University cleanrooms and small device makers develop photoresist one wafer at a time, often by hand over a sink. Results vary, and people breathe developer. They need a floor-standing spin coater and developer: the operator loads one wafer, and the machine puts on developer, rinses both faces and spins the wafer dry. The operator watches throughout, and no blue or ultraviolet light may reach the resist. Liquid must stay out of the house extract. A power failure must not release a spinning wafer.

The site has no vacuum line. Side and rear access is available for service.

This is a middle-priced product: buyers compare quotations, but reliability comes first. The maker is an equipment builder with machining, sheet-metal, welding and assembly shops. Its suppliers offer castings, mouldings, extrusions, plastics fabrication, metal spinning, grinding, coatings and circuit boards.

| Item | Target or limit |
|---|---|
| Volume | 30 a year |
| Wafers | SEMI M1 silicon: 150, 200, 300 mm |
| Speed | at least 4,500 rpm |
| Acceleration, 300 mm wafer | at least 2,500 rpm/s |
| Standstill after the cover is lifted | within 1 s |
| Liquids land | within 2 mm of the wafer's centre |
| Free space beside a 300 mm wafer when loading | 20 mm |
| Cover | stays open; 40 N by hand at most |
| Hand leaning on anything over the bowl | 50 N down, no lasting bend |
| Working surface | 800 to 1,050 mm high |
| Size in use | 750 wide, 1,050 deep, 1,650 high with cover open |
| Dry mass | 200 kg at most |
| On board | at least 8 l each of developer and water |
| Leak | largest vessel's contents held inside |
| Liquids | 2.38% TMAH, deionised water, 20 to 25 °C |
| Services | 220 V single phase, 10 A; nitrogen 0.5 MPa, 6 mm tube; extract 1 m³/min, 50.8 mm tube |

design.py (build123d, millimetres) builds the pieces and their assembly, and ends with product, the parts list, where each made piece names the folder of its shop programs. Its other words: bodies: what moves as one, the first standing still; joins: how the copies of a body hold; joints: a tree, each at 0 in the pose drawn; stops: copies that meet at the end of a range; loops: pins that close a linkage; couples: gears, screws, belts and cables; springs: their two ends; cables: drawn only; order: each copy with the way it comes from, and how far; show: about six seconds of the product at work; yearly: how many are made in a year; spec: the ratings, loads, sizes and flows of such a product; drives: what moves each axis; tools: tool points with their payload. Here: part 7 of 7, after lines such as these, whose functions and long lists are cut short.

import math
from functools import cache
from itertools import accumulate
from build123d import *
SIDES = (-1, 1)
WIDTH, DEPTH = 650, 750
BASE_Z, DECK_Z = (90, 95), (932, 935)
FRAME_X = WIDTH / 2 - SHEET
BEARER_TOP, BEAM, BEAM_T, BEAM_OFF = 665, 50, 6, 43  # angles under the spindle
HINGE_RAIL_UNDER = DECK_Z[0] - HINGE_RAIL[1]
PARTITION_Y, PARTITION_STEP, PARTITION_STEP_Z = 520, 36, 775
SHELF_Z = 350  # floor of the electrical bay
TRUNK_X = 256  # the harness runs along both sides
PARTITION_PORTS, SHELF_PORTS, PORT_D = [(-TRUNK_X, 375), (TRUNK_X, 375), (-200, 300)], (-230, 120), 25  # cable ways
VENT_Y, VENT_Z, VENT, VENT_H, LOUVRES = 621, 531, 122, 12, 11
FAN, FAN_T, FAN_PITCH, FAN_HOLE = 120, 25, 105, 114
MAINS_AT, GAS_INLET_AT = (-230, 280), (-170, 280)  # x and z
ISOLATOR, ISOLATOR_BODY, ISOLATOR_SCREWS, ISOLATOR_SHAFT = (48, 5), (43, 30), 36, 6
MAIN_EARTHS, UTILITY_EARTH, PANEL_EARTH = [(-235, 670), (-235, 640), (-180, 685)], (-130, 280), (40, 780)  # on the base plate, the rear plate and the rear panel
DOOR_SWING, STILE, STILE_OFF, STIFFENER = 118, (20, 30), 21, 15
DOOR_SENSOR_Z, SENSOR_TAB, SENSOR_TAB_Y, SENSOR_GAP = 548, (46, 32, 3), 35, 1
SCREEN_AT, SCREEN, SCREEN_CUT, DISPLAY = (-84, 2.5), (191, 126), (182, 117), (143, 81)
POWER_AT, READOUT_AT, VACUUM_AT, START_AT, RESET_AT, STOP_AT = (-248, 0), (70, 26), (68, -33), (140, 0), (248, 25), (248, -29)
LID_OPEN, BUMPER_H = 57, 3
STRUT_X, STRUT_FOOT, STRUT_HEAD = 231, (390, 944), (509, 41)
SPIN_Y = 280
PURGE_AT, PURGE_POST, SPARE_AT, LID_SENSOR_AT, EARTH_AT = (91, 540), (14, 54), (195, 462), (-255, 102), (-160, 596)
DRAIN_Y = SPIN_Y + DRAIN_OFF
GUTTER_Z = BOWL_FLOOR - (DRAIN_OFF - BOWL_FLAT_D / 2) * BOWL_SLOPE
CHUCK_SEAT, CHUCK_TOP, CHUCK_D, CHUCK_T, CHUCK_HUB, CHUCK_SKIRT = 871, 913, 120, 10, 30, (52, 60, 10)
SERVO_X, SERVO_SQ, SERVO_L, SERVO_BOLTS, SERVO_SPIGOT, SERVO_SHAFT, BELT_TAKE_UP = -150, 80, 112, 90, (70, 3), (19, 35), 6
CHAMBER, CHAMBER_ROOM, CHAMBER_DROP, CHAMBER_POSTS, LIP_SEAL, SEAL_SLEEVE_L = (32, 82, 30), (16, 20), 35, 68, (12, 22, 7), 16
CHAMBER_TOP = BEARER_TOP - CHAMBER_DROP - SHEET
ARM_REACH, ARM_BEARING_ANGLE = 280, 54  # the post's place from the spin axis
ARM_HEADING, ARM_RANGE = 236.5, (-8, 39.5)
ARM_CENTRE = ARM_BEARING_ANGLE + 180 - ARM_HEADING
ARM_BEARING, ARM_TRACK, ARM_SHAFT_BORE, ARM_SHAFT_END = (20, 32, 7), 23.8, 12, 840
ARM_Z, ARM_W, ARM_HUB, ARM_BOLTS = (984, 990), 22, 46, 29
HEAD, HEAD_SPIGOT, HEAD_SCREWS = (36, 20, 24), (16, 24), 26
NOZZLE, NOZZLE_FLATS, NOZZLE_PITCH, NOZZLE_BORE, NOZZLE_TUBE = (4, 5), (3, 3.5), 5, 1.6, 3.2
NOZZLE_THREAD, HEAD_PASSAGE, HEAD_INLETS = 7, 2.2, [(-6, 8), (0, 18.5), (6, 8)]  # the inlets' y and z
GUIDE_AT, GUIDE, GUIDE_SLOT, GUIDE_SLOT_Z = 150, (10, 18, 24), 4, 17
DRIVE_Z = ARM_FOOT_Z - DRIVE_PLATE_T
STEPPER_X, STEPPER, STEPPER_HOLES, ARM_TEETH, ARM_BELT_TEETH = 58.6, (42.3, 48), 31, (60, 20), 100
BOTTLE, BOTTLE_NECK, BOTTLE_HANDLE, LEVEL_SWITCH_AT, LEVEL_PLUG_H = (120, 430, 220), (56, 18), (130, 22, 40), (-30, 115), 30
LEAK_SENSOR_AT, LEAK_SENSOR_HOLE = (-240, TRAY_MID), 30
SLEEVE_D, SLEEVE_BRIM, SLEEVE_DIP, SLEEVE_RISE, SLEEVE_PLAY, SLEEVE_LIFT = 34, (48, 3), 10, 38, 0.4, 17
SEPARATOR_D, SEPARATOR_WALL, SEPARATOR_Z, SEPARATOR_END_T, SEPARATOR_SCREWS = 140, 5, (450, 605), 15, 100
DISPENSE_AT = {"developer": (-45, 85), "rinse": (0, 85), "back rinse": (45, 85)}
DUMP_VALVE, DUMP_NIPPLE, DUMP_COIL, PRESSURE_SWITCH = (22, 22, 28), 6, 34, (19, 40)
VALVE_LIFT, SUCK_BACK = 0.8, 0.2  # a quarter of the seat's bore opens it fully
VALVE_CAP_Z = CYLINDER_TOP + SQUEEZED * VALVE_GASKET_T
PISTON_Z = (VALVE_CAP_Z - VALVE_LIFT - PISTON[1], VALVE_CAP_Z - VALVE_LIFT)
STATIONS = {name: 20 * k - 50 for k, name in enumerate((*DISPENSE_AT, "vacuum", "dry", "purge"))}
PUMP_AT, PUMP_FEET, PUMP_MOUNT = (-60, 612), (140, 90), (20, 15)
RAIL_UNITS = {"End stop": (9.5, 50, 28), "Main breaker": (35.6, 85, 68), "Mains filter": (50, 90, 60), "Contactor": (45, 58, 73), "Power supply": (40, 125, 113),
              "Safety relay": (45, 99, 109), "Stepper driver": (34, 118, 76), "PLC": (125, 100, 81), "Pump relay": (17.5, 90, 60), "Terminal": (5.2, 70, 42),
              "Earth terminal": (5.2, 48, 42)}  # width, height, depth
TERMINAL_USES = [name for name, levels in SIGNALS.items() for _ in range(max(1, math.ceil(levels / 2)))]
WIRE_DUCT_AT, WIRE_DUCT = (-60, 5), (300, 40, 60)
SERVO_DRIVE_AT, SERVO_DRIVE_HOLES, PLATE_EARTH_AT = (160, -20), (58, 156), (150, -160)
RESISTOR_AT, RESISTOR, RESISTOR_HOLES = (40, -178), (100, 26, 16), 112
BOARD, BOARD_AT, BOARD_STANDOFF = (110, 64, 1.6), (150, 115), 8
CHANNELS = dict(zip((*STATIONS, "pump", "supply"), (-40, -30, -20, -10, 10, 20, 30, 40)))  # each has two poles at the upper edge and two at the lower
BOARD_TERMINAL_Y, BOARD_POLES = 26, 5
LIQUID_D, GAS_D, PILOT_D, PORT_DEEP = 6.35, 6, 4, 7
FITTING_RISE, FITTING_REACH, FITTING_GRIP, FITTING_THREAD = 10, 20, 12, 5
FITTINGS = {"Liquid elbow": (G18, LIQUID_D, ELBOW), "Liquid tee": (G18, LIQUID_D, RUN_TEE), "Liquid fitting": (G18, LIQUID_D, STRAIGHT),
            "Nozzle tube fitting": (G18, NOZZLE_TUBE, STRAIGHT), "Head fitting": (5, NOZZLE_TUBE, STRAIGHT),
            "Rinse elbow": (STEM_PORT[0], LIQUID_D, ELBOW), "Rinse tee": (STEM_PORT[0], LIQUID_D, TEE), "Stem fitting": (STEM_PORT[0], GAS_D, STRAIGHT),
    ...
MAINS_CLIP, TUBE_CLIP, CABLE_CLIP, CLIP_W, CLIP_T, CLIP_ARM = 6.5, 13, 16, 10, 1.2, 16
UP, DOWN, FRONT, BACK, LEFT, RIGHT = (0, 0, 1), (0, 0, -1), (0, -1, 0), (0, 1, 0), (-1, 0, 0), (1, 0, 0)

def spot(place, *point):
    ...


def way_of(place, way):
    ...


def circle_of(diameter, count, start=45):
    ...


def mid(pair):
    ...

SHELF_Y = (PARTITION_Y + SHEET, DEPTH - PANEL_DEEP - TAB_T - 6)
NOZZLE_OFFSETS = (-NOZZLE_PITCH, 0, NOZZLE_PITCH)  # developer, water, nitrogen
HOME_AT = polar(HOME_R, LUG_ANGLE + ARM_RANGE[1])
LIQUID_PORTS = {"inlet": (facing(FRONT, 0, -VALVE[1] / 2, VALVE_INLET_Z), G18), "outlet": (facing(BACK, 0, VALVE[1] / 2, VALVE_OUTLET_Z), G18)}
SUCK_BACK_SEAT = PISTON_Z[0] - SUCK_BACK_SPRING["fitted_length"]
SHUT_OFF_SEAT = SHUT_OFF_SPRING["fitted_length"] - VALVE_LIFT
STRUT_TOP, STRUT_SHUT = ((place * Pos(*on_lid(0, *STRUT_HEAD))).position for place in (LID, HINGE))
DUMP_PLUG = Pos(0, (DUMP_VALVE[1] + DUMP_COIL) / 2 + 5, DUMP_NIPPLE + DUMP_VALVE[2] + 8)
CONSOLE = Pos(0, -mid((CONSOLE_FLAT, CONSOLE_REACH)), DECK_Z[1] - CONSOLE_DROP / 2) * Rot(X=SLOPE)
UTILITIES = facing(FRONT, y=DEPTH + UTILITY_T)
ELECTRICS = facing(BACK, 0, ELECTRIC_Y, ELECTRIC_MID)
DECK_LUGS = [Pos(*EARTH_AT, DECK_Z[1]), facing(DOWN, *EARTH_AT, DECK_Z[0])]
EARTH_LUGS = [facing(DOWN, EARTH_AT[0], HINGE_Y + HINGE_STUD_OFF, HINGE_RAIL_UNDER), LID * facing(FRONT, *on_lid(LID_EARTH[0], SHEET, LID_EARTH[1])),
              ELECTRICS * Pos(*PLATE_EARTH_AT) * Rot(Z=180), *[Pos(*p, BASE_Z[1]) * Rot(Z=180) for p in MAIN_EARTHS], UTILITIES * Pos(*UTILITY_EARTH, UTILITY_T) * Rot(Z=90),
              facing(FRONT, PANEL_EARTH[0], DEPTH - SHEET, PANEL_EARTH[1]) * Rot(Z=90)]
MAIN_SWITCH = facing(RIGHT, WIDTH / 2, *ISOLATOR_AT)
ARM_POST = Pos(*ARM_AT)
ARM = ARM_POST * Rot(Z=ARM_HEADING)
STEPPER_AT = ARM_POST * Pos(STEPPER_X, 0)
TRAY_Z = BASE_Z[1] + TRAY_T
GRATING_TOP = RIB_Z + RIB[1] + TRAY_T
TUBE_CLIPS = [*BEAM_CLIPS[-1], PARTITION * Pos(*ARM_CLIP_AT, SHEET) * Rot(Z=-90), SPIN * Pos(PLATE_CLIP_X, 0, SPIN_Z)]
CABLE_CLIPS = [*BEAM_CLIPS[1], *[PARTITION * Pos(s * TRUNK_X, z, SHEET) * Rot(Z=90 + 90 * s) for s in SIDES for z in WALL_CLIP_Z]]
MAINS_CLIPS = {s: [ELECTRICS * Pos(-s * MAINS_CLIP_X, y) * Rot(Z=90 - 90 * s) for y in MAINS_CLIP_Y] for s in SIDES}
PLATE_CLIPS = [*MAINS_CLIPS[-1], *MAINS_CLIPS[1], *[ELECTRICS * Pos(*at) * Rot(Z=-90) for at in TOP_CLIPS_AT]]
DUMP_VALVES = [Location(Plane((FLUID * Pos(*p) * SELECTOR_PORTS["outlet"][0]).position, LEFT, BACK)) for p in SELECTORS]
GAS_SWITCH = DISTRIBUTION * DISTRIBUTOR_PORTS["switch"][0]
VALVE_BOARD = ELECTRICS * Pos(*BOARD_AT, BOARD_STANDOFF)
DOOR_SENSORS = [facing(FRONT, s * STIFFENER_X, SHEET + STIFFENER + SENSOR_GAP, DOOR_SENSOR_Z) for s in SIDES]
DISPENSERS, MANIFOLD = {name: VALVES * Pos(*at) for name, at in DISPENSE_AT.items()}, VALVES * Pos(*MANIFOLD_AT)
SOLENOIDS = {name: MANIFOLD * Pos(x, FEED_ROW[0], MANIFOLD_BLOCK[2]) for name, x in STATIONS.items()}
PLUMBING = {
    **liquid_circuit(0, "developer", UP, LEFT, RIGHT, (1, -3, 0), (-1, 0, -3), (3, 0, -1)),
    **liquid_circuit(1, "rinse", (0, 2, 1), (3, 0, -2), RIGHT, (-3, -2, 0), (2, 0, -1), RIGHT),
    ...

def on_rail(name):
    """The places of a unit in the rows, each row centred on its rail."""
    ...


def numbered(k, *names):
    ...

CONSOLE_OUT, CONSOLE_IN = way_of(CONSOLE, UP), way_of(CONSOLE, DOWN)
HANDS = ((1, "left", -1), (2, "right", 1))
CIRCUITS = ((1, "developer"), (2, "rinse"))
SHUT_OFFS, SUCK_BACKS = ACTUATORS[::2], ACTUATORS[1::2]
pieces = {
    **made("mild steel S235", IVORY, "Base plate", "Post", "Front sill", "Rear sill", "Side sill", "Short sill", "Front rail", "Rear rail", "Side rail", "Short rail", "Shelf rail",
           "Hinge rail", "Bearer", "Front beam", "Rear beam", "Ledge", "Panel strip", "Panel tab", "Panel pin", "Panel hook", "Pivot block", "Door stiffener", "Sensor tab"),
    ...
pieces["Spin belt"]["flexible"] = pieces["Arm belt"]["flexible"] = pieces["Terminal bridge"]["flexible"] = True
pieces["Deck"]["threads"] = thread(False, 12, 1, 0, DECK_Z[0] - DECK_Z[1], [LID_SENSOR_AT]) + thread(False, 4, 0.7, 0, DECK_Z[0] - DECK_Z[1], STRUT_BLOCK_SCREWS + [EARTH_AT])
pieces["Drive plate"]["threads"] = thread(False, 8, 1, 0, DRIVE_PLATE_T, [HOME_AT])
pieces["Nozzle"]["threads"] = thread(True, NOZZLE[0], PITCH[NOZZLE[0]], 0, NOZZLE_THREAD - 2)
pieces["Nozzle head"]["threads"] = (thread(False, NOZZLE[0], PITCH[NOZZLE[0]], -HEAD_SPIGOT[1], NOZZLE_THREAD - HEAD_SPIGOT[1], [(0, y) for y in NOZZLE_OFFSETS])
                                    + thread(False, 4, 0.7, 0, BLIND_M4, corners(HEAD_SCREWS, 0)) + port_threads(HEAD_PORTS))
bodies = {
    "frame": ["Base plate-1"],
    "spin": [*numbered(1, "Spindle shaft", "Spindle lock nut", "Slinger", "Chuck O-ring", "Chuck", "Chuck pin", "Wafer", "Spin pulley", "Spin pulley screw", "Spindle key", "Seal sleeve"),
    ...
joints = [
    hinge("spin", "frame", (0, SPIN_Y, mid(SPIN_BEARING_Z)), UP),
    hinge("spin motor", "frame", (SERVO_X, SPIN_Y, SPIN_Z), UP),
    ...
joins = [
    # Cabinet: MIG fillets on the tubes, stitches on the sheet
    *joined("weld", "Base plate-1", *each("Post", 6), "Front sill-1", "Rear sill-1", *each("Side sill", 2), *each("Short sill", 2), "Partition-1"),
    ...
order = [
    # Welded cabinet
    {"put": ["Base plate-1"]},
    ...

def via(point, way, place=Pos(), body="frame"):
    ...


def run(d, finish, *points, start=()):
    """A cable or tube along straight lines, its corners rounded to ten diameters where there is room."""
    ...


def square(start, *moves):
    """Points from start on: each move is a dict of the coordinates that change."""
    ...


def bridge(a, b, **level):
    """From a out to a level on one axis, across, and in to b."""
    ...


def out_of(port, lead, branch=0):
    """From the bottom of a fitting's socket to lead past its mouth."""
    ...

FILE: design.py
def hose(finish, start, end, *points):
    """Between two fittings, each given as for out_of."""
    return run(FITTINGS[PLUMBING[start[0]][0]][1], finish, *out_of(*start), *points, *out_of(*end)[::-1])


def clipped(clips, size, across, up, before=30, after=30):
    """Straight through a row of clips, that far from their middles."""
    middles = [Vector(spot(clip, across, 0, CLIP_T + size / 2 + up)) for clip in clips]
    way = (middles[-1] - middles[0]).normalized() if len(clips) > 1 else Vector(way_of(clips[0], BACK))
    return [middles[0] - way * before, middles[-1] + way * after]


def plate_clips(clips, side):
    """Through the electrical plate's clips: a cable in the middle (0), or one of two wires."""
    return clipped(clips, MAINS_CLIP, 1.6 * side, 0, CLIP_W, CLIP_W)


def entry(name, side, x=0, k=0):
    """A rail unit's upper (1) or lower (-1) wire entry."""
    _, h, deep = RAIL_UNITS[name]
    return spot(on_rail(name)[k], x, side * h / 2, deep / 2 + 3)


def terminal(name, side=-1, k=0):
    return entry("Terminal", side, k=TERMINAL_USES.index(name) + k)


def into_duct(point, lane):
    """From a wire entry through the duct's nearest slot to its lane there; the lanes lie in three layers."""
    (x, _, z), (middle, y, level) = point, spot(ELECTRICS, *WIRE_DUCT_AT, 17 + 5.5 * (lane // 3))
    side = math.copysign(1, z - level)
    wall = level + side * WIRE_DUCT[1] / 2
    return square(point, dict(z=0.75 * z + 0.25 * wall), dict(x=middle + 20 * math.floor((x - middle) / 20) + 10, y=y, z=0.25 * z + 0.75 * wall), dict(z=wall), dict(z=level + 7 * (lane % 3 - 1)))


def ducted(d, finish, lane, a, b):
    return run(d, finish, *into_duct(a, lane), *into_duct(b, lane)[::-1])


def trunk(side, across, up):
    """Down the partition in its clips, and out again for the bend into the grommet."""
    top, bottom = clipped(CABLE_CLIPS[3 + side:5 + side], CABLE_CLIP, across, up)
    return [top + (0, 0, 15), bottom + (0, 0, 25), bottom, bottom + (0, -72, -48)]


def field(d, finish, side, across, up, end, *points, clips=True):
    """From the wet bay through the left (-1) or right (1) grommet, along the shelf, and up to its place on the plate."""
    x, z = PARTITION_PORTS[side > 0]
    down = trunk(side, across, -up) if clips else []
    return run(d, finish, *points, *down, *square((x - side * across, Vector([*points, *down][-1]).Y, z + up), dict(y=PARTITION_Y - 3), dict(y=PARTITION_Y + 8),
                                                   dict(y=600 - 2 * across, z=z + 2 * up), dict(x=end[0], y=end[1])), end)


def arm_tube(k, drop, *points):
    """From nozzle k's fitting back along the arm, down its shaft, and on for drop."""
    y, mouth = NOZZLE_OFFSETS[k], ARM_REACH - HEAD[0] / 2 - FITTING_REACH
    stations = (((mouth + FITTING_GRIP, *HEAD_INLETS[k]), LEFT), ((mouth, *HEAD_INLETS[k]), LEFT), *(((GUIDE_AT - s * GUIDE[0] / 2, y, GUIDE_SLOT_Z), LEFT) for s in SIDES),
                ((32, 0.7 * y, 27), LEFT), ((0, 0.7 * y, -5), DOWN), ((0, 0.7 * y, ARM_SHAFT_END - ARM_Z[1]), DOWN))
    return run(NOZZLE_TUBE, PFA, *(spot(ARM, 0, 0.7 * y, ARM_SHAFT_END - down) for down in (30, 30 + drop)), *points, start=[via(*station, ARM * Pos(Z=ARM_Z[1]), "arm") for station in stations])


def tube_clips(where, *way):
    """Toward the rear over the beams or the spindle's plate, or to the left along the partition."""
    return clipped({"beams": TUBE_CLIPS[:2], "partition": [TUBE_CLIPS[2] * Rot(Z=180)], "plate": TUBE_CLIPS[3:]}[where], TUBE_CLIP, *way)


def tube_port(side, before, after):
    """Toward the front through the partition's lowest grommet, which two tubes share."""
    x, z = PARTITION_PORTS[2]
    return [(x + 4 * side, y, z - 4 * side) for y in (PARTITION_Y + before, PARTITION_Y - after)]


def board_pole(name, edge, k, lead):
    """Out of a channel's pole k at the valve board's upper (1) or lower (-1) edge."""
    return [spot(VALVE_BOARD, CHANNELS[name] + SIDES[k] * BOARD_POLES / 2, edge * (BOARD_TERMINAL_Y + y), BOARD[2] + 4) for y in (2, 5, 5 + lead)]


def core(finish, tail, way, end):
    """One wire of a cable, from where the sheath ends to its pole."""
    return run(CORE_D, finish, tail, Vector(tail) + Vector(way) * 4, *end[::-1])


def beside_board(lane, y, z):
    """Out of the duct's last slot, and up between the rail's end and the valve board."""
    return [*into_duct((BOARD_SLOT_X, y, 650), lane)[:1:-1], (BOARD_WAY_X, y, 626), (BOARD_WAY_X, y, z)]


def board_cable(name, edge, lane, start, tail_z, over_z):
    """Two cores through the duct to a channel's poles."""
    x, y = spot(VALVE_BOARD, CHANNELS[name], 0, 0)[0], into_duct(start, lane)[-1][1]
    return [run(3, SIGNAL, *into_duct(start, lane), *beside_board(lane, y, over_z), (x, y, over_z), (x, y, tail_z)),
            *[core(colour, (x, y, tail_z), (0, 0, -edge), board_pole(name, edge, k, 3)) for k, colour in enumerate(POLE_COLOURS)]]


def lug(k, lead):
    return [spot((EARTH_LUGS + DECK_LUGS)[k], -x, 0, 2.1) for x in (8, 14, 14 + lead)]


def pole(side, k, lead):
    """Out of one of the main switch's terminals."""
    w, deep = ISOLATOR_BODY
    return [spot(MAIN_SWITCH, side * (w / 2 + x), SIDES[k] * w / 4, 5.5 - deep) for x in (-4.5, 0, lead)]


PFA, GAS, SUCTION, MAINS, SIGNAL, MOTOR, EARTH = "#f2f2f0 plastic", "blue plastic", "black plastic", "black rubber", "grey rubber", "orange rubber", "#3aa878 plastic"
POLE_COLOURS = ("red rubber", "black rubber")
CORE_D, STRIPPED, BOARD_SLOT_X, BOARD_WAY_X = 1.2, 14, -70, -86
INPUT_TAIL, COIL_TAIL, SOLENOID_TAIL = spot(VALVE_BOARD, -52, 42, 5.6), spot(VALVE_BOARD, -45, -62, 5.6), spot(SOLENOIDS["developer"], -12, -60, 23)
LEVEL_PLUG, DUMP_TAIL = (*LEVEL_SWITCH_AT, GRATING_TOP + BOTTLE[2] + LEVEL_PLUG_H), Vector(20, 194, BEARER_TOP + 2)
GAS_TAIL = spot(GAS_SWITCH, 0, 0, PRESSURE_SWITCH[1] + STRIPPED)
DRIVE_PLUGS = [spot(ELECTRICS, SERVO_DRIVE_AT[0], SERVO_DRIVE_AT[1] + up, out) for up, out in ((72, 150), (-72, 160), (-72, 130), (-72, 100), (72, 70), (72, 110), (-72, 80), (-72, 66), (-72, 60))]
INLET_PINS = [spot(UTILITIES * Pos(*MAINS_AT), *p, 12) for p in circle_of(9, 3, 30)]
CONSOLE_UNITS = {"vacuum switch": ((READOUT_AT[0] + 9, READOUT_AT[1]), 28, 0), "vacuum button": (VACUUM_AT, 38, 3), "start": (START_AT, 38, 3), "power": (POWER_AT, 45, 5),
                 "reset": (RESET_AT, 38, 2), "stop": (STOP_AT, 47, 4)}  # place, depth, and terminals if it has no plug
CONSOLE_END, CONSOLE_TAIL, DOOR_TAIL = Vector(TRUNK_X, -8, 812), Vector(terminal("power")) + (-2.5, 0, -30), Vector(0, 105, DOOR_SENSOR_Z)

# Supplies and loads
#   220 V, one phase, 10 A, from the rear inlet through main switch, breaker and filter (1.5 mm2):
#     contactor, servo drive with its braking resistor, spin motor 0.75 kW (4 x 0.75 screened, and its encoder cable)
#     pump relay, vacuum pump 90 W (3 x 0.75); power supply 120 W
#     earth: inlet to base plate, base plate to electrical plate and to rear plate, frame to deck, deck to lid (2.5 mm2);
#       from the earth terminals to filter, power supply, pump and rear panel
#   24 V, 5 A, from the power supply to the bridged levels of all terminals:
#     PLC 0.5 A, safety relay 0.2 A, the servo drive's control 0.5 A, touch panel 0.25 A with its bus, fan 0.17 A (2 x 0.25), valve board 0.54 A behind its own fuse (2 x 0.25)
#     PLC outputs, 15 of 16: the valve board's seven channels (8 x 0.25), three button lamps, pulse and direction to both drives, the servo's enable
#     valve board: six solenoid valves 0.08 A each (12 x 0.25) and the pump relay's coil (2 x 0.25);
#       the vacuum valve needs current to vent the chuck, and its signal passes through the servo drive's standstill contact
#     PLC inputs: vacuum switch and buttons (console cable 20 x 0.25); arm home and leak sensors (3 x 0.25 each); waste level and gas pressure switches (2 x 0.25 each)
#     safety relay, 10 of 12 inputs: emergency stop, lid sensor and the two door sensors in series, each on two channels; power and reset buttons; leak sensor
#       any of them: the board's feed to the three liquid valves and the stepper driver with the arm motor 2 A (4 x 0.5) go off, and the servo drive brakes
#         (0.002 kg m2 from 5000 rpm in 0.45 s at 2.39 N m); its safe torque off follows after 0.7 s
#       all but the lid: both dump valves 0.17 A each (2 x 0.25) vent the canisters; stop and off buttons: the contactor drops after 0.7 s
#     without mains the dynamic brake stops the spindle, the canisters vent, and check valve and reservoir keep the wafer held
#   nitrogen, 0.5 MPa, from the rear union through the manifold's pilot gallery to the distributor with its pressure switch:
#     two check valves, regulators, selectors and dump valves to the canisters; gas flowmeter to the purge solenoid, and to the drying solenoid and its filter
cables = [
    # The lid's earth strap
    {"d": 2.5, "finish": EARTH, "through": [via((-8, 0, 2.1), LEFT, EARTH_LUGS[1], "lid"), via((-19, 0, 6), (-1, 0, 1), EARTH_LUGS[1], "lid"), via((-222, 598, DECK_Z[1] + 18), (0, -0.3, -1)),
                                            via((-40, 0, 2.1), RIGHT, DECK_LUGS[0]), via((-8, 0, 2.1), RIGHT, DECK_LUGS[0])]},
    # Mains and earth
    *[wire for k, colour in enumerate(("brown rubber", "blue rubber")) for wire in (
        run(3, colour, *square(INLET_PINS[k], dict(y=700), dict(x=SHELF_PORTS[0] - 2 * SIDES[k], y=mid(SHELF_Y) - 3), dict(z=400)),
            *square(plate_clips(MAINS_CLIPS[-1], SIDES[k])[0], dict(z=400))[::-1], *square(plate_clips(MAINS_CLIPS[-1], SIDES[k])[1], dict(z=plate_clips(PLATE_CLIPS[-2:], SIDES[k])[0].Z)),
            *square(plate_clips(PLATE_CLIPS[-2:], SIDES[k])[1], dict(x=185), dict(x=220, y=570), dict(x=250), dict(x=pole(-1, k, 0)[0][0], z=pole(-1, k, 0)[0][2])), *pole(-1, k, 5)[::-1]),
        run(3, colour, *pole(1, k, 20), *square(entry("Main breaker", 1, -8 * SIDES[k]), dict(z=pole(1, k, 20)[-1][2]), dict(y=pole(1, k, 20)[-1][1]))[::-1]))],
    run(2.5, EARTH, *square(INLET_PINS[2], dict(y=692), dict(x=lug(3, 25)[-1][0], y=MAIN_EARTHS[0][1], z=150)), *lug(3, 25)[::-1]),
    run(2.5, EARTH, *lug(4, 25), *square(lug(4, 25)[-1], dict(z=250), dict(x=SHELF_PORTS[0], y=mid(SHELF_Y) + 3, z=310), dict(z=410), dict(x=-200)), *lug(2, 20)[::-1]),
    run(2.5, EARTH, *lug(5, 25), *square(lug(5, 25)[-1], dict(z=160)), *lug(6, 30)[::-1]),
    run(2.5, EARTH, *lug(0, 25), (*lug(9, 25)[-1][:2], HINGE_RAIL_UNDER - 3), *lug(9, 4)[::-1]),
    run(2.5, EARTH, *bridge(entry("Earth terminal", 1), entry("Power supply", 1, 10), z=752)),
    ducted(2.5, EARTH, 16, entry("Earth terminal", -1), entry("Mains filter", -1, -12)),
    run(2.5, EARTH, *lug(7, 170), *square(entry("Earth terminal", 1, k=1), dict(z=732), dict(y=680), dict(z=lug(7, 170)[-1][2]))[::-1]),  # slack to set the panel down
    run(2, EARTH, *square(entry("Earth terminal", 1, k=2), dict(z=720)), Vector(entry("Pump relay", 1, -3)) + (0, 0, STRIPPED)),  # out of the pump's cable
    ducted(6, MAINS, 15, entry("Main breaker", -1), entry("Mains filter", -1)),
    *[run(6, MAINS, *bridge(entry("Mains filter", 1, x), entry(name, 1, at), z=z)) for x, name, at, z in ((-12, "Contactor", -2, 745), (0, "Pump relay", 3, 765), (12, "Power supply", 0, 800))],
    run(6, MAINS, *into_duct(entry("Contactor", -1), 18), *square(into_duct(entry("Contactor", -1), 18)[-1], dict(x=-90), dict(x=-112), dict(y=DRIVE_PLUGS[0][1]), dict(z=670), dict(x=DRIVE_PLUGS[0][0])),
        DRIVE_PLUGS[0]),
    run(6, MAINS, *bridge(entry("Pump relay", 1, -3), plate_clips(MAINS_CLIPS[1], 0)[1], z=760),
        *square(plate_clips(MAINS_CLIPS[1], 0)[0], dict(z=397), dict(y=mid(SHELF_Y)), dict(x=SHELF_PORTS[1]), dict(z=SHELF_Z + 5), dict(z=SHELF_Z - 5), dict(z=310), dict(x=PUMP_AT[0] - 40, y=PUMP_AT[1]), dict(z=200))),
    # 24 V on the plate
    ducted(3, SIGNAL, 19, entry("Power supply", -1, 8), terminal("supply", 1)),
    ducted(3, SIGNAL, 20, entry("Power supply", -1, -12), entry("Safety relay", -1, 6)),
    ducted(3, SIGNAL, 13, entry("Safety relay", -1, -6), entry("Stepper driver", 1, -4)),
    run(4, SIGNAL, *bridge(entry("PLC", -1, -35), entry("Stepper driver", -1, 9), z=402)),
    *[ducted(2, SIGNAL, k, terminal(name, 1), entry("PLC", 1, 35 - 7 * k))
      for k, name in enumerate(("controller", "touch panel", "arm home", "vacuum switch", "vacuum button", "start", "waste", "leak", "gas"))],
    *[ducted(2, SIGNAL, 9 + j, terminal(name, 1, k), entry("Safety relay", -1, 14 - 3.5 * j))
      for j, (name, k) in enumerate((name, k) for name in ("dump", "lid", "leak", "doors", "stop", "reset", "power") for k in range(TERMINAL_USES.count(name)))],
    run(3, SIGNAL, *bridge(entry("Safety relay", 1), entry("Contactor", 1, -12), z=772)),
    *board_cable("supply", 1, 6, terminal("valves", 1), 728, 742), *board_cable("pump", -1, 3, entry("Pump relay", -1), 636, 626),
    *board_cable("supply", -1, 7, entry("Safety relay", -1), 636, 626),
    run(4, SIGNAL, *into_duct(entry("PLC", 1, -28), 10), *beside_board(1, *INPUT_TAIL[1:]), INPUT_TAIL),
    *[core(SIGNAL, INPUT_TAIL, LEFT, board_pole(name, 1, 0, 8 + k)) for k, name in enumerate((*STATIONS, "pump")) if name != "vacuum"],
    run(CORE_D, SIGNAL, *square(DRIVE_PLUGS[4], dict(z=750)), *board_pole("vacuum", 1, 0, 39)[::-1]),
    run(6, SIGNAL, *bridge(entry("PLC", -1), DRIVE_PLUGS[3], z=400)),
    run(4, SIGNAL, *bridge(entry("Safety relay", 1, 10), DRIVE_PLUGS[5], z=830)),
    run(3, SIGNAL, *bridge(terminal("drive"), DRIVE_PLUGS[6], z=416)),
    *[run(2.5, MAINS, *square(spot(ELECTRICS, RESISTOR_AT[0] + RESISTOR[0] / 2, RESISTOR_AT[1] + 6 * s, 10), dict(x=-125), dict(x=plug[0], y=plug[1])), plug) for s, plug in zip(SIDES, DRIVE_PLUGS[7:])],
    *[run(1.6, colour, *bridge(Vector(terminal("fan")) - (0, 1.5 * SIDES[k], 0), (-FRAME_X + FAN_T / 2, VENT_Y - 30 - 3 * k, VENT_Z - FAN / 2), z=422 + 3 * k)) for k, colour in enumerate(POLE_COLOURS)],
    # To motors, valves, sensors and console
    field(7.5, MOTOR, -1, -4, 0, DRIVE_PLUGS[1], *square((SERVO_X, SPIN_Y + 52, 737), dict(y=385), dict(x=-TRUNK_X - 4, y=425), dict(y=490, z=700))),
    field(6, SIGNAL, -1, 4.2, 0, DRIVE_PLUGS[2], *square((SERVO_X, SPIN_Y + 52, 753), dict(y=385), dict(x=-TRUNK_X + 4, y=425), dict(y=493, z=712))),
    field(6, SIGNAL, -1, 1.5, 6, COIL_TAIL, *square(SOLENOID_TAIL, dict(x=-241), dict(z=430)), clips=False),
    *[wire for j, (name, place) in enumerate(SOLENOIDS.items()) for k, colour in enumerate(POLE_COLOURS) for wire in (
        core(colour, COIL_TAIL, UP, board_pole(name, -1, k, 8 + j)),
        core(colour, SOLENOID_TAIL, RIGHT, [spot(place, 2 * SIDES[k], y, 23) for y in (-44, -56 - j - k / 2)]))],
    field(3.5, SIGNAL, -1, -1.3, -5.9, terminal("lid"), *square((*LID_SENSOR_AT, DECK_Z[1] - 50), dict(z=677)), *tube_clips("beams", 0, 4.5), (-TRUNK_X - 1, 480, 677)),
    field(3, SIGNAL, -1, -3.2, 5.5, terminal("gas"), *square(GAS_TAIL, dict(x=-225), dict(x=2.9 - TRUNK_X, y=160, z=674.3)), *tube_clips("beams", 2.9, 1.6, 10), (4 - TRUNK_X, 470, 674.3)),
    *[core(colour, GAS_TAIL, RIGHT, [spot(GAS_SWITCH, 4 * s, 0, PRESSURE_SWITCH[1] + z) for z in (0, 3)]) for s, colour in zip(SIDES, POLE_COLOURS)],
    *[wire for place in DUMP_VALVES for plug in [place * DUMP_PLUG] for wire in (
        run(3, SIGNAL, *(spot(plug, 0, 0, z) for z in (STRIPPED, 30)), (place.position.X, DUMP_TAIL.Y, DUMP_TAIL.Z), DUMP_TAIL),
        *[core(colour, spot(plug, 0, 0, STRIPPED), way_of(plug, DOWN), [spot(plug, 4 * s, 0, z) for z in (0, 3)]) for s, colour in zip(SIDES, POLE_COLOURS)])],
    field(3, SIGNAL, -1, 3, -5.3, terminal("dump"), *square(DUMP_TAIL, dict(x=-180), dict(x=-215, y=182, z=670.2)), *tube_clips("beams", 2.9, -2.5), (4 - TRUNK_X, 485, 670.2)),
    field(3, SIGNAL, -1, 3, -8.3, terminal("waste"), *square(LEVEL_PLUG, dict(z=435), dict(y=290), dict(x=-170, y=370, z=400), dict(y=470, z=330), dict(x=-TRUNK_X + 3, y=500)), clips=False),
    field(3, SIGNAL, -1, -5.5, -6.5, terminal("leak"), *square((*LEAK_SENSOR_AT, TRAY_Z + 12), dict(z=200), dict(x=-TRUNK_X, y=480, z=300)), clips=False),
    field(5, SIGNAL, 1, 4.6, 2.9, entry("Stepper driver", -1, -5), *square(spot(STEPPER_AT, 0, -STEPPER[0] / 2, 900), dict(y=455), dict(x=TRUNK_X - 4, z=800))),

    field(3, SIGNAL, 1, 0.5, 6.3, terminal("arm home"), *square(spot(ARM_POST, *HOME_AT, DRIVE_Z + 50), dict(z=928), dict(y=548), dict(z=820), dict(x=TRUNK_X, y=510, z=780))),
    field(5, SIGNAL, 1, 4.6, -2.9, terminal("touch panel"), *square(spot(CONSOLE, SCREEN_AT[0] + 60, -30, -34), dict(y=-50, z=800), dict(x=150, y=10), dict(x=TRUNK_X - 5, y=100), dict(z=671)),
          *clipped(CABLE_CLIPS[:2], CABLE_CLIP, 4.6, -2.9), (TRUNK_X - 5, 490, 671)),
    *[run(3, SIGNAL, *(spot(place, 0, 0, -z) for z in (50, 60)), DOOR_TAIL - (0, 10, 0), DOOR_TAIL) for place in DOOR_SENSORS],
    field(3, SIGNAL, 1, 0.5, -6.3, terminal("doors"), *square(DOOR_TAIL, dict(y=160), dict(x=TRUNK_X - 30, z=668), dict(x=TRUNK_X - 0.5)), *clipped(CABLE_CLIPS[:2], CABLE_CLIP, 0.5, -6.3),
          (TRUNK_X - 0.5, 475, 668)),
    field(9, SIGNAL, 1, -3.5, 0, tuple(CONSOLE_TAIL), *square(CONSOLE_END, dict(y=80), dict(x=TRUNK_X + 3.5, y=135, z=674)),
          *clipped(CABLE_CLIPS[:2], CABLE_CLIP, -3.5, 0)[1:], (TRUNK_X + 3.5, 495, 674)),
    *[wire for name, (at, deep, poles) in CONSOLE_UNITS.items() for tail in [spot(CONSOLE, *at, -deep - STRIPPED * bool(poles))] for wire in (
        *[run(2.5, SIGNAL, CONSOLE_TAIL, CONSOLE_TAIL + (0, 0, 6), Vector(terminal(name, k=k)) - (0, 0, 8), terminal(name, k=k)) for k in range(TERMINAL_USES.count(name))],
        run(2.5, SIGNAL, tail, spot(CONSOLE, *at, -deep - 2 * STRIPPED), CONSOLE_END - (0, 16, 0), CONSOLE_END),
        *[core(POLE_COLOURS[k % 2], tail, CONSOLE_OUT, [spot(CONSOLE * Pos(*at), *p, -deep - z) for z in (0, 3)]) for k, p in enumerate(circle_of(10, poles))])],

    # Developer and water: canister, flowmeter, filter, valve, nozzle. Tubes hang slack behind the fluid panel
    hose(PFA, ("developer canister outlet", 25), ("developer meter inlet", 35)),
    hose(PFA, ("rinse canister outlet", 15), ("rinse meter inlet", 20)),
    hose(PFA, ("developer meter outlet", 20), ("developer filter inlet", 35), (5, 130, 690)),
    hose(PFA, ("rinse meter outlet", 30), ("rinse filter inlet", 25), (10, 115, 705)),
    hose(PFA, ("developer filter outlet", 65), ("developer valve inlet", 10), (-100, 475, 630)),
    hose(PFA, ("rinse filter outlet", 70, 1), ("rinse valve inlet", 35), (-65, 475, 655)),
    hose(PFA, ("rinse filter outlet", 15), ("back rinse valve inlet", 5), (-35, 460, 650)),
    arm_tube(0, 30, *tube_clips("partition", 2.5, -3.5, 10, 20), *out_of("developer valve outlet", 35)[::-1]),
    arm_tube(1, 60, *tube_clips("partition", 4.5, 0, 10, 10), *out_of("rinse valve outlet", 40)[::-1]),
    hose(PFA, ("back rinse valve outlet", 20), ("left jet inlet", 20)),
    hose(PFA, ("left jet inlet", 65, 1), ("right jet inlet", 65)),
    # Nitrogen: inlet, manifold, distributor; regulators, gauges, dump valves, canisters; flowmeter, filter, nozzle, purge post; valve pilots
    run(GAS_D, GAS, *(spot(UTILITIES, *GAS_INLET_AT, z) for z in (2, 42)), *tube_port(-1, 15, 90), *out_of("manifold supply", 30)[::-1]),
    hose(GAS, ("manifold onward", 115), ("distributor inlet", 40)),
    hose(GAS, ("distributor meter", 25), ("gas meter inlet", 10), (-170, 105, 785)),
    hose(GAS, ("distributor developer", 35), ("developer regulator inlet", 120)),
    hose(GAS, ("distributor rinse", 95), ("rinse regulator inlet", 65)),
    *[hose(GAS, (f"{liquid} regulator gauge", 0), (f"{liquid} gauge", 0)) for _, liquid in CIRCUITS],
    hose(GAS, ("developer dump outlet", 40), ("developer canister inlet", 40)),
    hose(GAS, ("rinse dump outlet", 40), ("rinse canister inlet", 85)),
    hose(GAS, ("gas meter outlet", 215), ("manifold metered", 5), *tube_clips("plate", -3.2, 0, 85, 85)),
    hose(GAS, ("manifold dry", 160), ("dry filter inlet", 25), (-75, 455, 715)),
    arm_tube(2, 30, *out_of("dry filter outlet", 70)[::-1]),
    hose(GAS, ("purge post inlet", 15), ("manifold purge", 190), (135, 485, 735), *tube_clips("partition", -2.5, 0, 15, 65)),
    *[hose(GAS, (f"manifold {name}", 90), (f"{name} valve pilot", 45)) for name in DISPENSE_AT],
    # Vacuum: spindle, trap, solenoid, reservoir, check valve, pump; a branch from behind the trap to the switch
    hose(SUCTION, ("chamber outlet", 40), ("trap inlet", 70)),
    hose(SUCTION, ("trap outlet", 85), ("manifold vacuum", 55)),
    hose(SUCTION, ("reservoir inlet", 89), ("manifold pump", 155), *tube_port(1, 72, 90)),
    hose(SUCTION, ("reservoir outlet", 65), ("pump inlet", 10)),
    run(GAS_D, SUCTION, *(spot(CONSOLE, *READOUT_AT, -z) for z in (38, 58)), (-35, 175, 720), *tube_clips("beams", -3.2, -0.8, 85, 50), *out_of("trap outlet", 55, 1)[::-1]),
]

product = {
    "name": "floor-standing spin coater and developer",
    "yearly": 30,
    "pieces": pieces,
    "bodies": bodies,
    "joins": joins,
    "joints": joints,
    "loops": [{"between": [f"{hand} strut tube", "lid"], "at": [s * STRUT_X, STRUT_TOP.Y, STRUT_TOP.Z], "axis": RIGHT} for _, hand, s in HANDS],
    "couples": [{"follows": "spin motor", "drive": "spin", "between": ["Spin pulley-2", "Spin pulley-1"], "belt": "Spin belt-1"},
                {"follows": "arm motor", "drive": "arm", "between": ["Arm motor pulley-1", "Arm pulley-1"], "belt": "Arm belt-1"}],
    "stops": [*[{"joint": "arm", "at": at, "between": ["Stop collar-1", f"Stop pin-{k}"]} for k, at in enumerate(ARM_RANGE, 1)],
              *[{"joint": "lid", "at": LID_OPEN, "between": [f"Bumper-{k}", "Deck-1"]} for k, _, _ in HANDS],
              *[{"joint": "lid", "at": 0, "between": numbered(k, "Gas spring rod", "Gas spring tube")} for k, _, _ in HANDS],
              *[{"joint": name, "at": at, "between": pair} for name, k, n, *_ in SHUT_OFFS
                for at, pair in ((0, [f"Valve poppet-{n}", f"Valve body-{k}"]), (VALVE_LIFT, [f"Valve piston-{n}", f"Valve cap-{k}"]))],
              *[{"joint": name, "at": at, "between": [f"Valve piston-{n}", f"{stop}-{k}"]} for name, k, n, *_ in SUCK_BACKS for at, stop in ((0, "Stroke screw"), (SUCK_BACK, "Valve cylinder"))],
              *[{"joint": "drain sleeve", "at": at, "between": ["Drain sleeve-1", stop]} for at, stop in ((0, "Separator spigot-1"), (SLEEVE_LIFT, "Separator floor-1"))],
              *[{"joint": f"{hand} strut tube", "at": 0, "between": numbered(k, "Gas spring tube", "Gas spring rod")} for k, hand, _ in HANDS],
              *[{"joint": f"{hand} door", "at": 0, "between": numbered(k, "Door strike", "Door catch")} for k, hand, _ in HANDS],
              *[{"joint": f"{hand} door", "at": DOOR_SWING, "between": [f"{hand.title()} door-1", f"Post-{k}"]} for k, hand, _ in HANDS]],
    "drives": [{"joint": "spin", "by": ["Spin motor case-1", "Spin motor shaft-1"], "rated": 2.39, "peak": 7.2, "speed": 30000, "brake": False},
               {"joint": "arm", "by": ["Arm motor case-1", "Arm motor shaft-1"], "rated": 0.8, "peak": 1.5, "speed": 90, "brake": False},
               *[{"joint": name, "by": [f"Valve cylinder-{k}", f"Valve piston-{n}"], "rated": newtons, "peak": newtons, "speed": 20, "brake": False}
                 for pistons, newtons in ((SHUT_OFFS, 105), (SUCK_BACKS, 140)) for name, k, n, *_ in pistons]],  # at 0.5 MPa, less the seals' friction
    "springs": [{"copy": f"{spring}-{k}", "from": ["frame", list(spot(place, 0, 0, seat))], "to": [name, list(spot(place, 0, 0, piston))]}
                for pistons, spring, seat, piston in ((SHUT_OFFS, "Shutoff spring", VALVE_CAP_Z + SHUT_OFF_SEAT, PISTON_Z[1]), (SUCK_BACKS, "Suckback spring", SUCK_BACK_SEAT, PISTON_Z[0]))
                for name, k, _, place, *_ in pistons],
    "tools": [{"on": "Chuck-1", "at": [0, SPIN_Y, CHUCK_TOP], "payload_kg": 0.25}],  # a 300 wafer under its puddle
    "cables": cables,
    "order": order,
    "show": [{"move": {"arm": ARM_RANGE[1]}, "seconds": 0.8},
             {"move": {"lid": LID_OPEN}, "seconds": 1.2},
             {"move": {"arm": ARM_CENTRE, "spin": 360}, "seconds": 1},
             {"move": {"arm": 25, "spin": 1080, "developer valve": VALVE_LIFT, "developer suck-back": SUCK_BACK}, "seconds": 1, "steady": True},
             {"move": {"arm": ARM_RANGE[1], "spin": 2520, "developer valve": 0, "developer suck-back": 0}, "seconds": 1},
             {"move": {"lid": 0, "left door": 100, "right door": 100}, "seconds": 1.4}],
    "spec": {
        "grams": 150000,
        "size": [WIDTH, 945, None],
        "volts": 220, "watts": 1200, "rpm": 5000, "wafer": 300, "bar": 5, "range_c": [20, 25],
        "meets": ["TMAH 2.38%", "deionised water", "nitrogen"],
        "wetted": numbered(1, "Bowl", "Bowl collar", "Rim collar", "Air ring", "Chuck", "Shaft guard", "Spindle cap", "Nozzle head", "Nozzle", "Back rinse nozzle", "Drain pipe", "Separator shell",
                           "Dip tube", "Drain coupling", "Drain sleeve", "Valve body", "Valve poppet", "Valve diaphragm", "Liquid filter", "Spindle shaft", "Vacuum chamber", "Rotary seal"),
        "flows": [{"of": "air", "bar": 0.85, "in": [0, SPIN_Y, CHUCK_TOP - 3], "out": [0, SPIN_Y, CHAMBER_TOP - CHAMBER[2] - 15], "bore": 3},
                  {"of": "water", "bar": 0, "in": [0, DRAIN_Y, GUTTER_Z - 5], "out": [0, DRAIN_Y, SEPARATOR_Z[0] - 20], "bore": 15},
                  {"of": "water", "bar": 2, **{end: list(spot(DISPENSERS["rinse"] * place, 0, 0, -PORT_DEEP)) for end, (place, _) in zip(("in", "out"), LIQUID_PORTS.values())},
                   "open": {"rinse valve": VALVE_LIFT}, "shut": {"rinse valve": 0}, "bore": 0.8}],
        "mates": [["Chuck-1", "wafer chuck 150", [0, SPIN_Y, CHUCK_TOP], UP], ["Chuck-1", "wafer chuck 300", [0, SPIN_Y, CHUCK_TOP], UP]],
    },
}
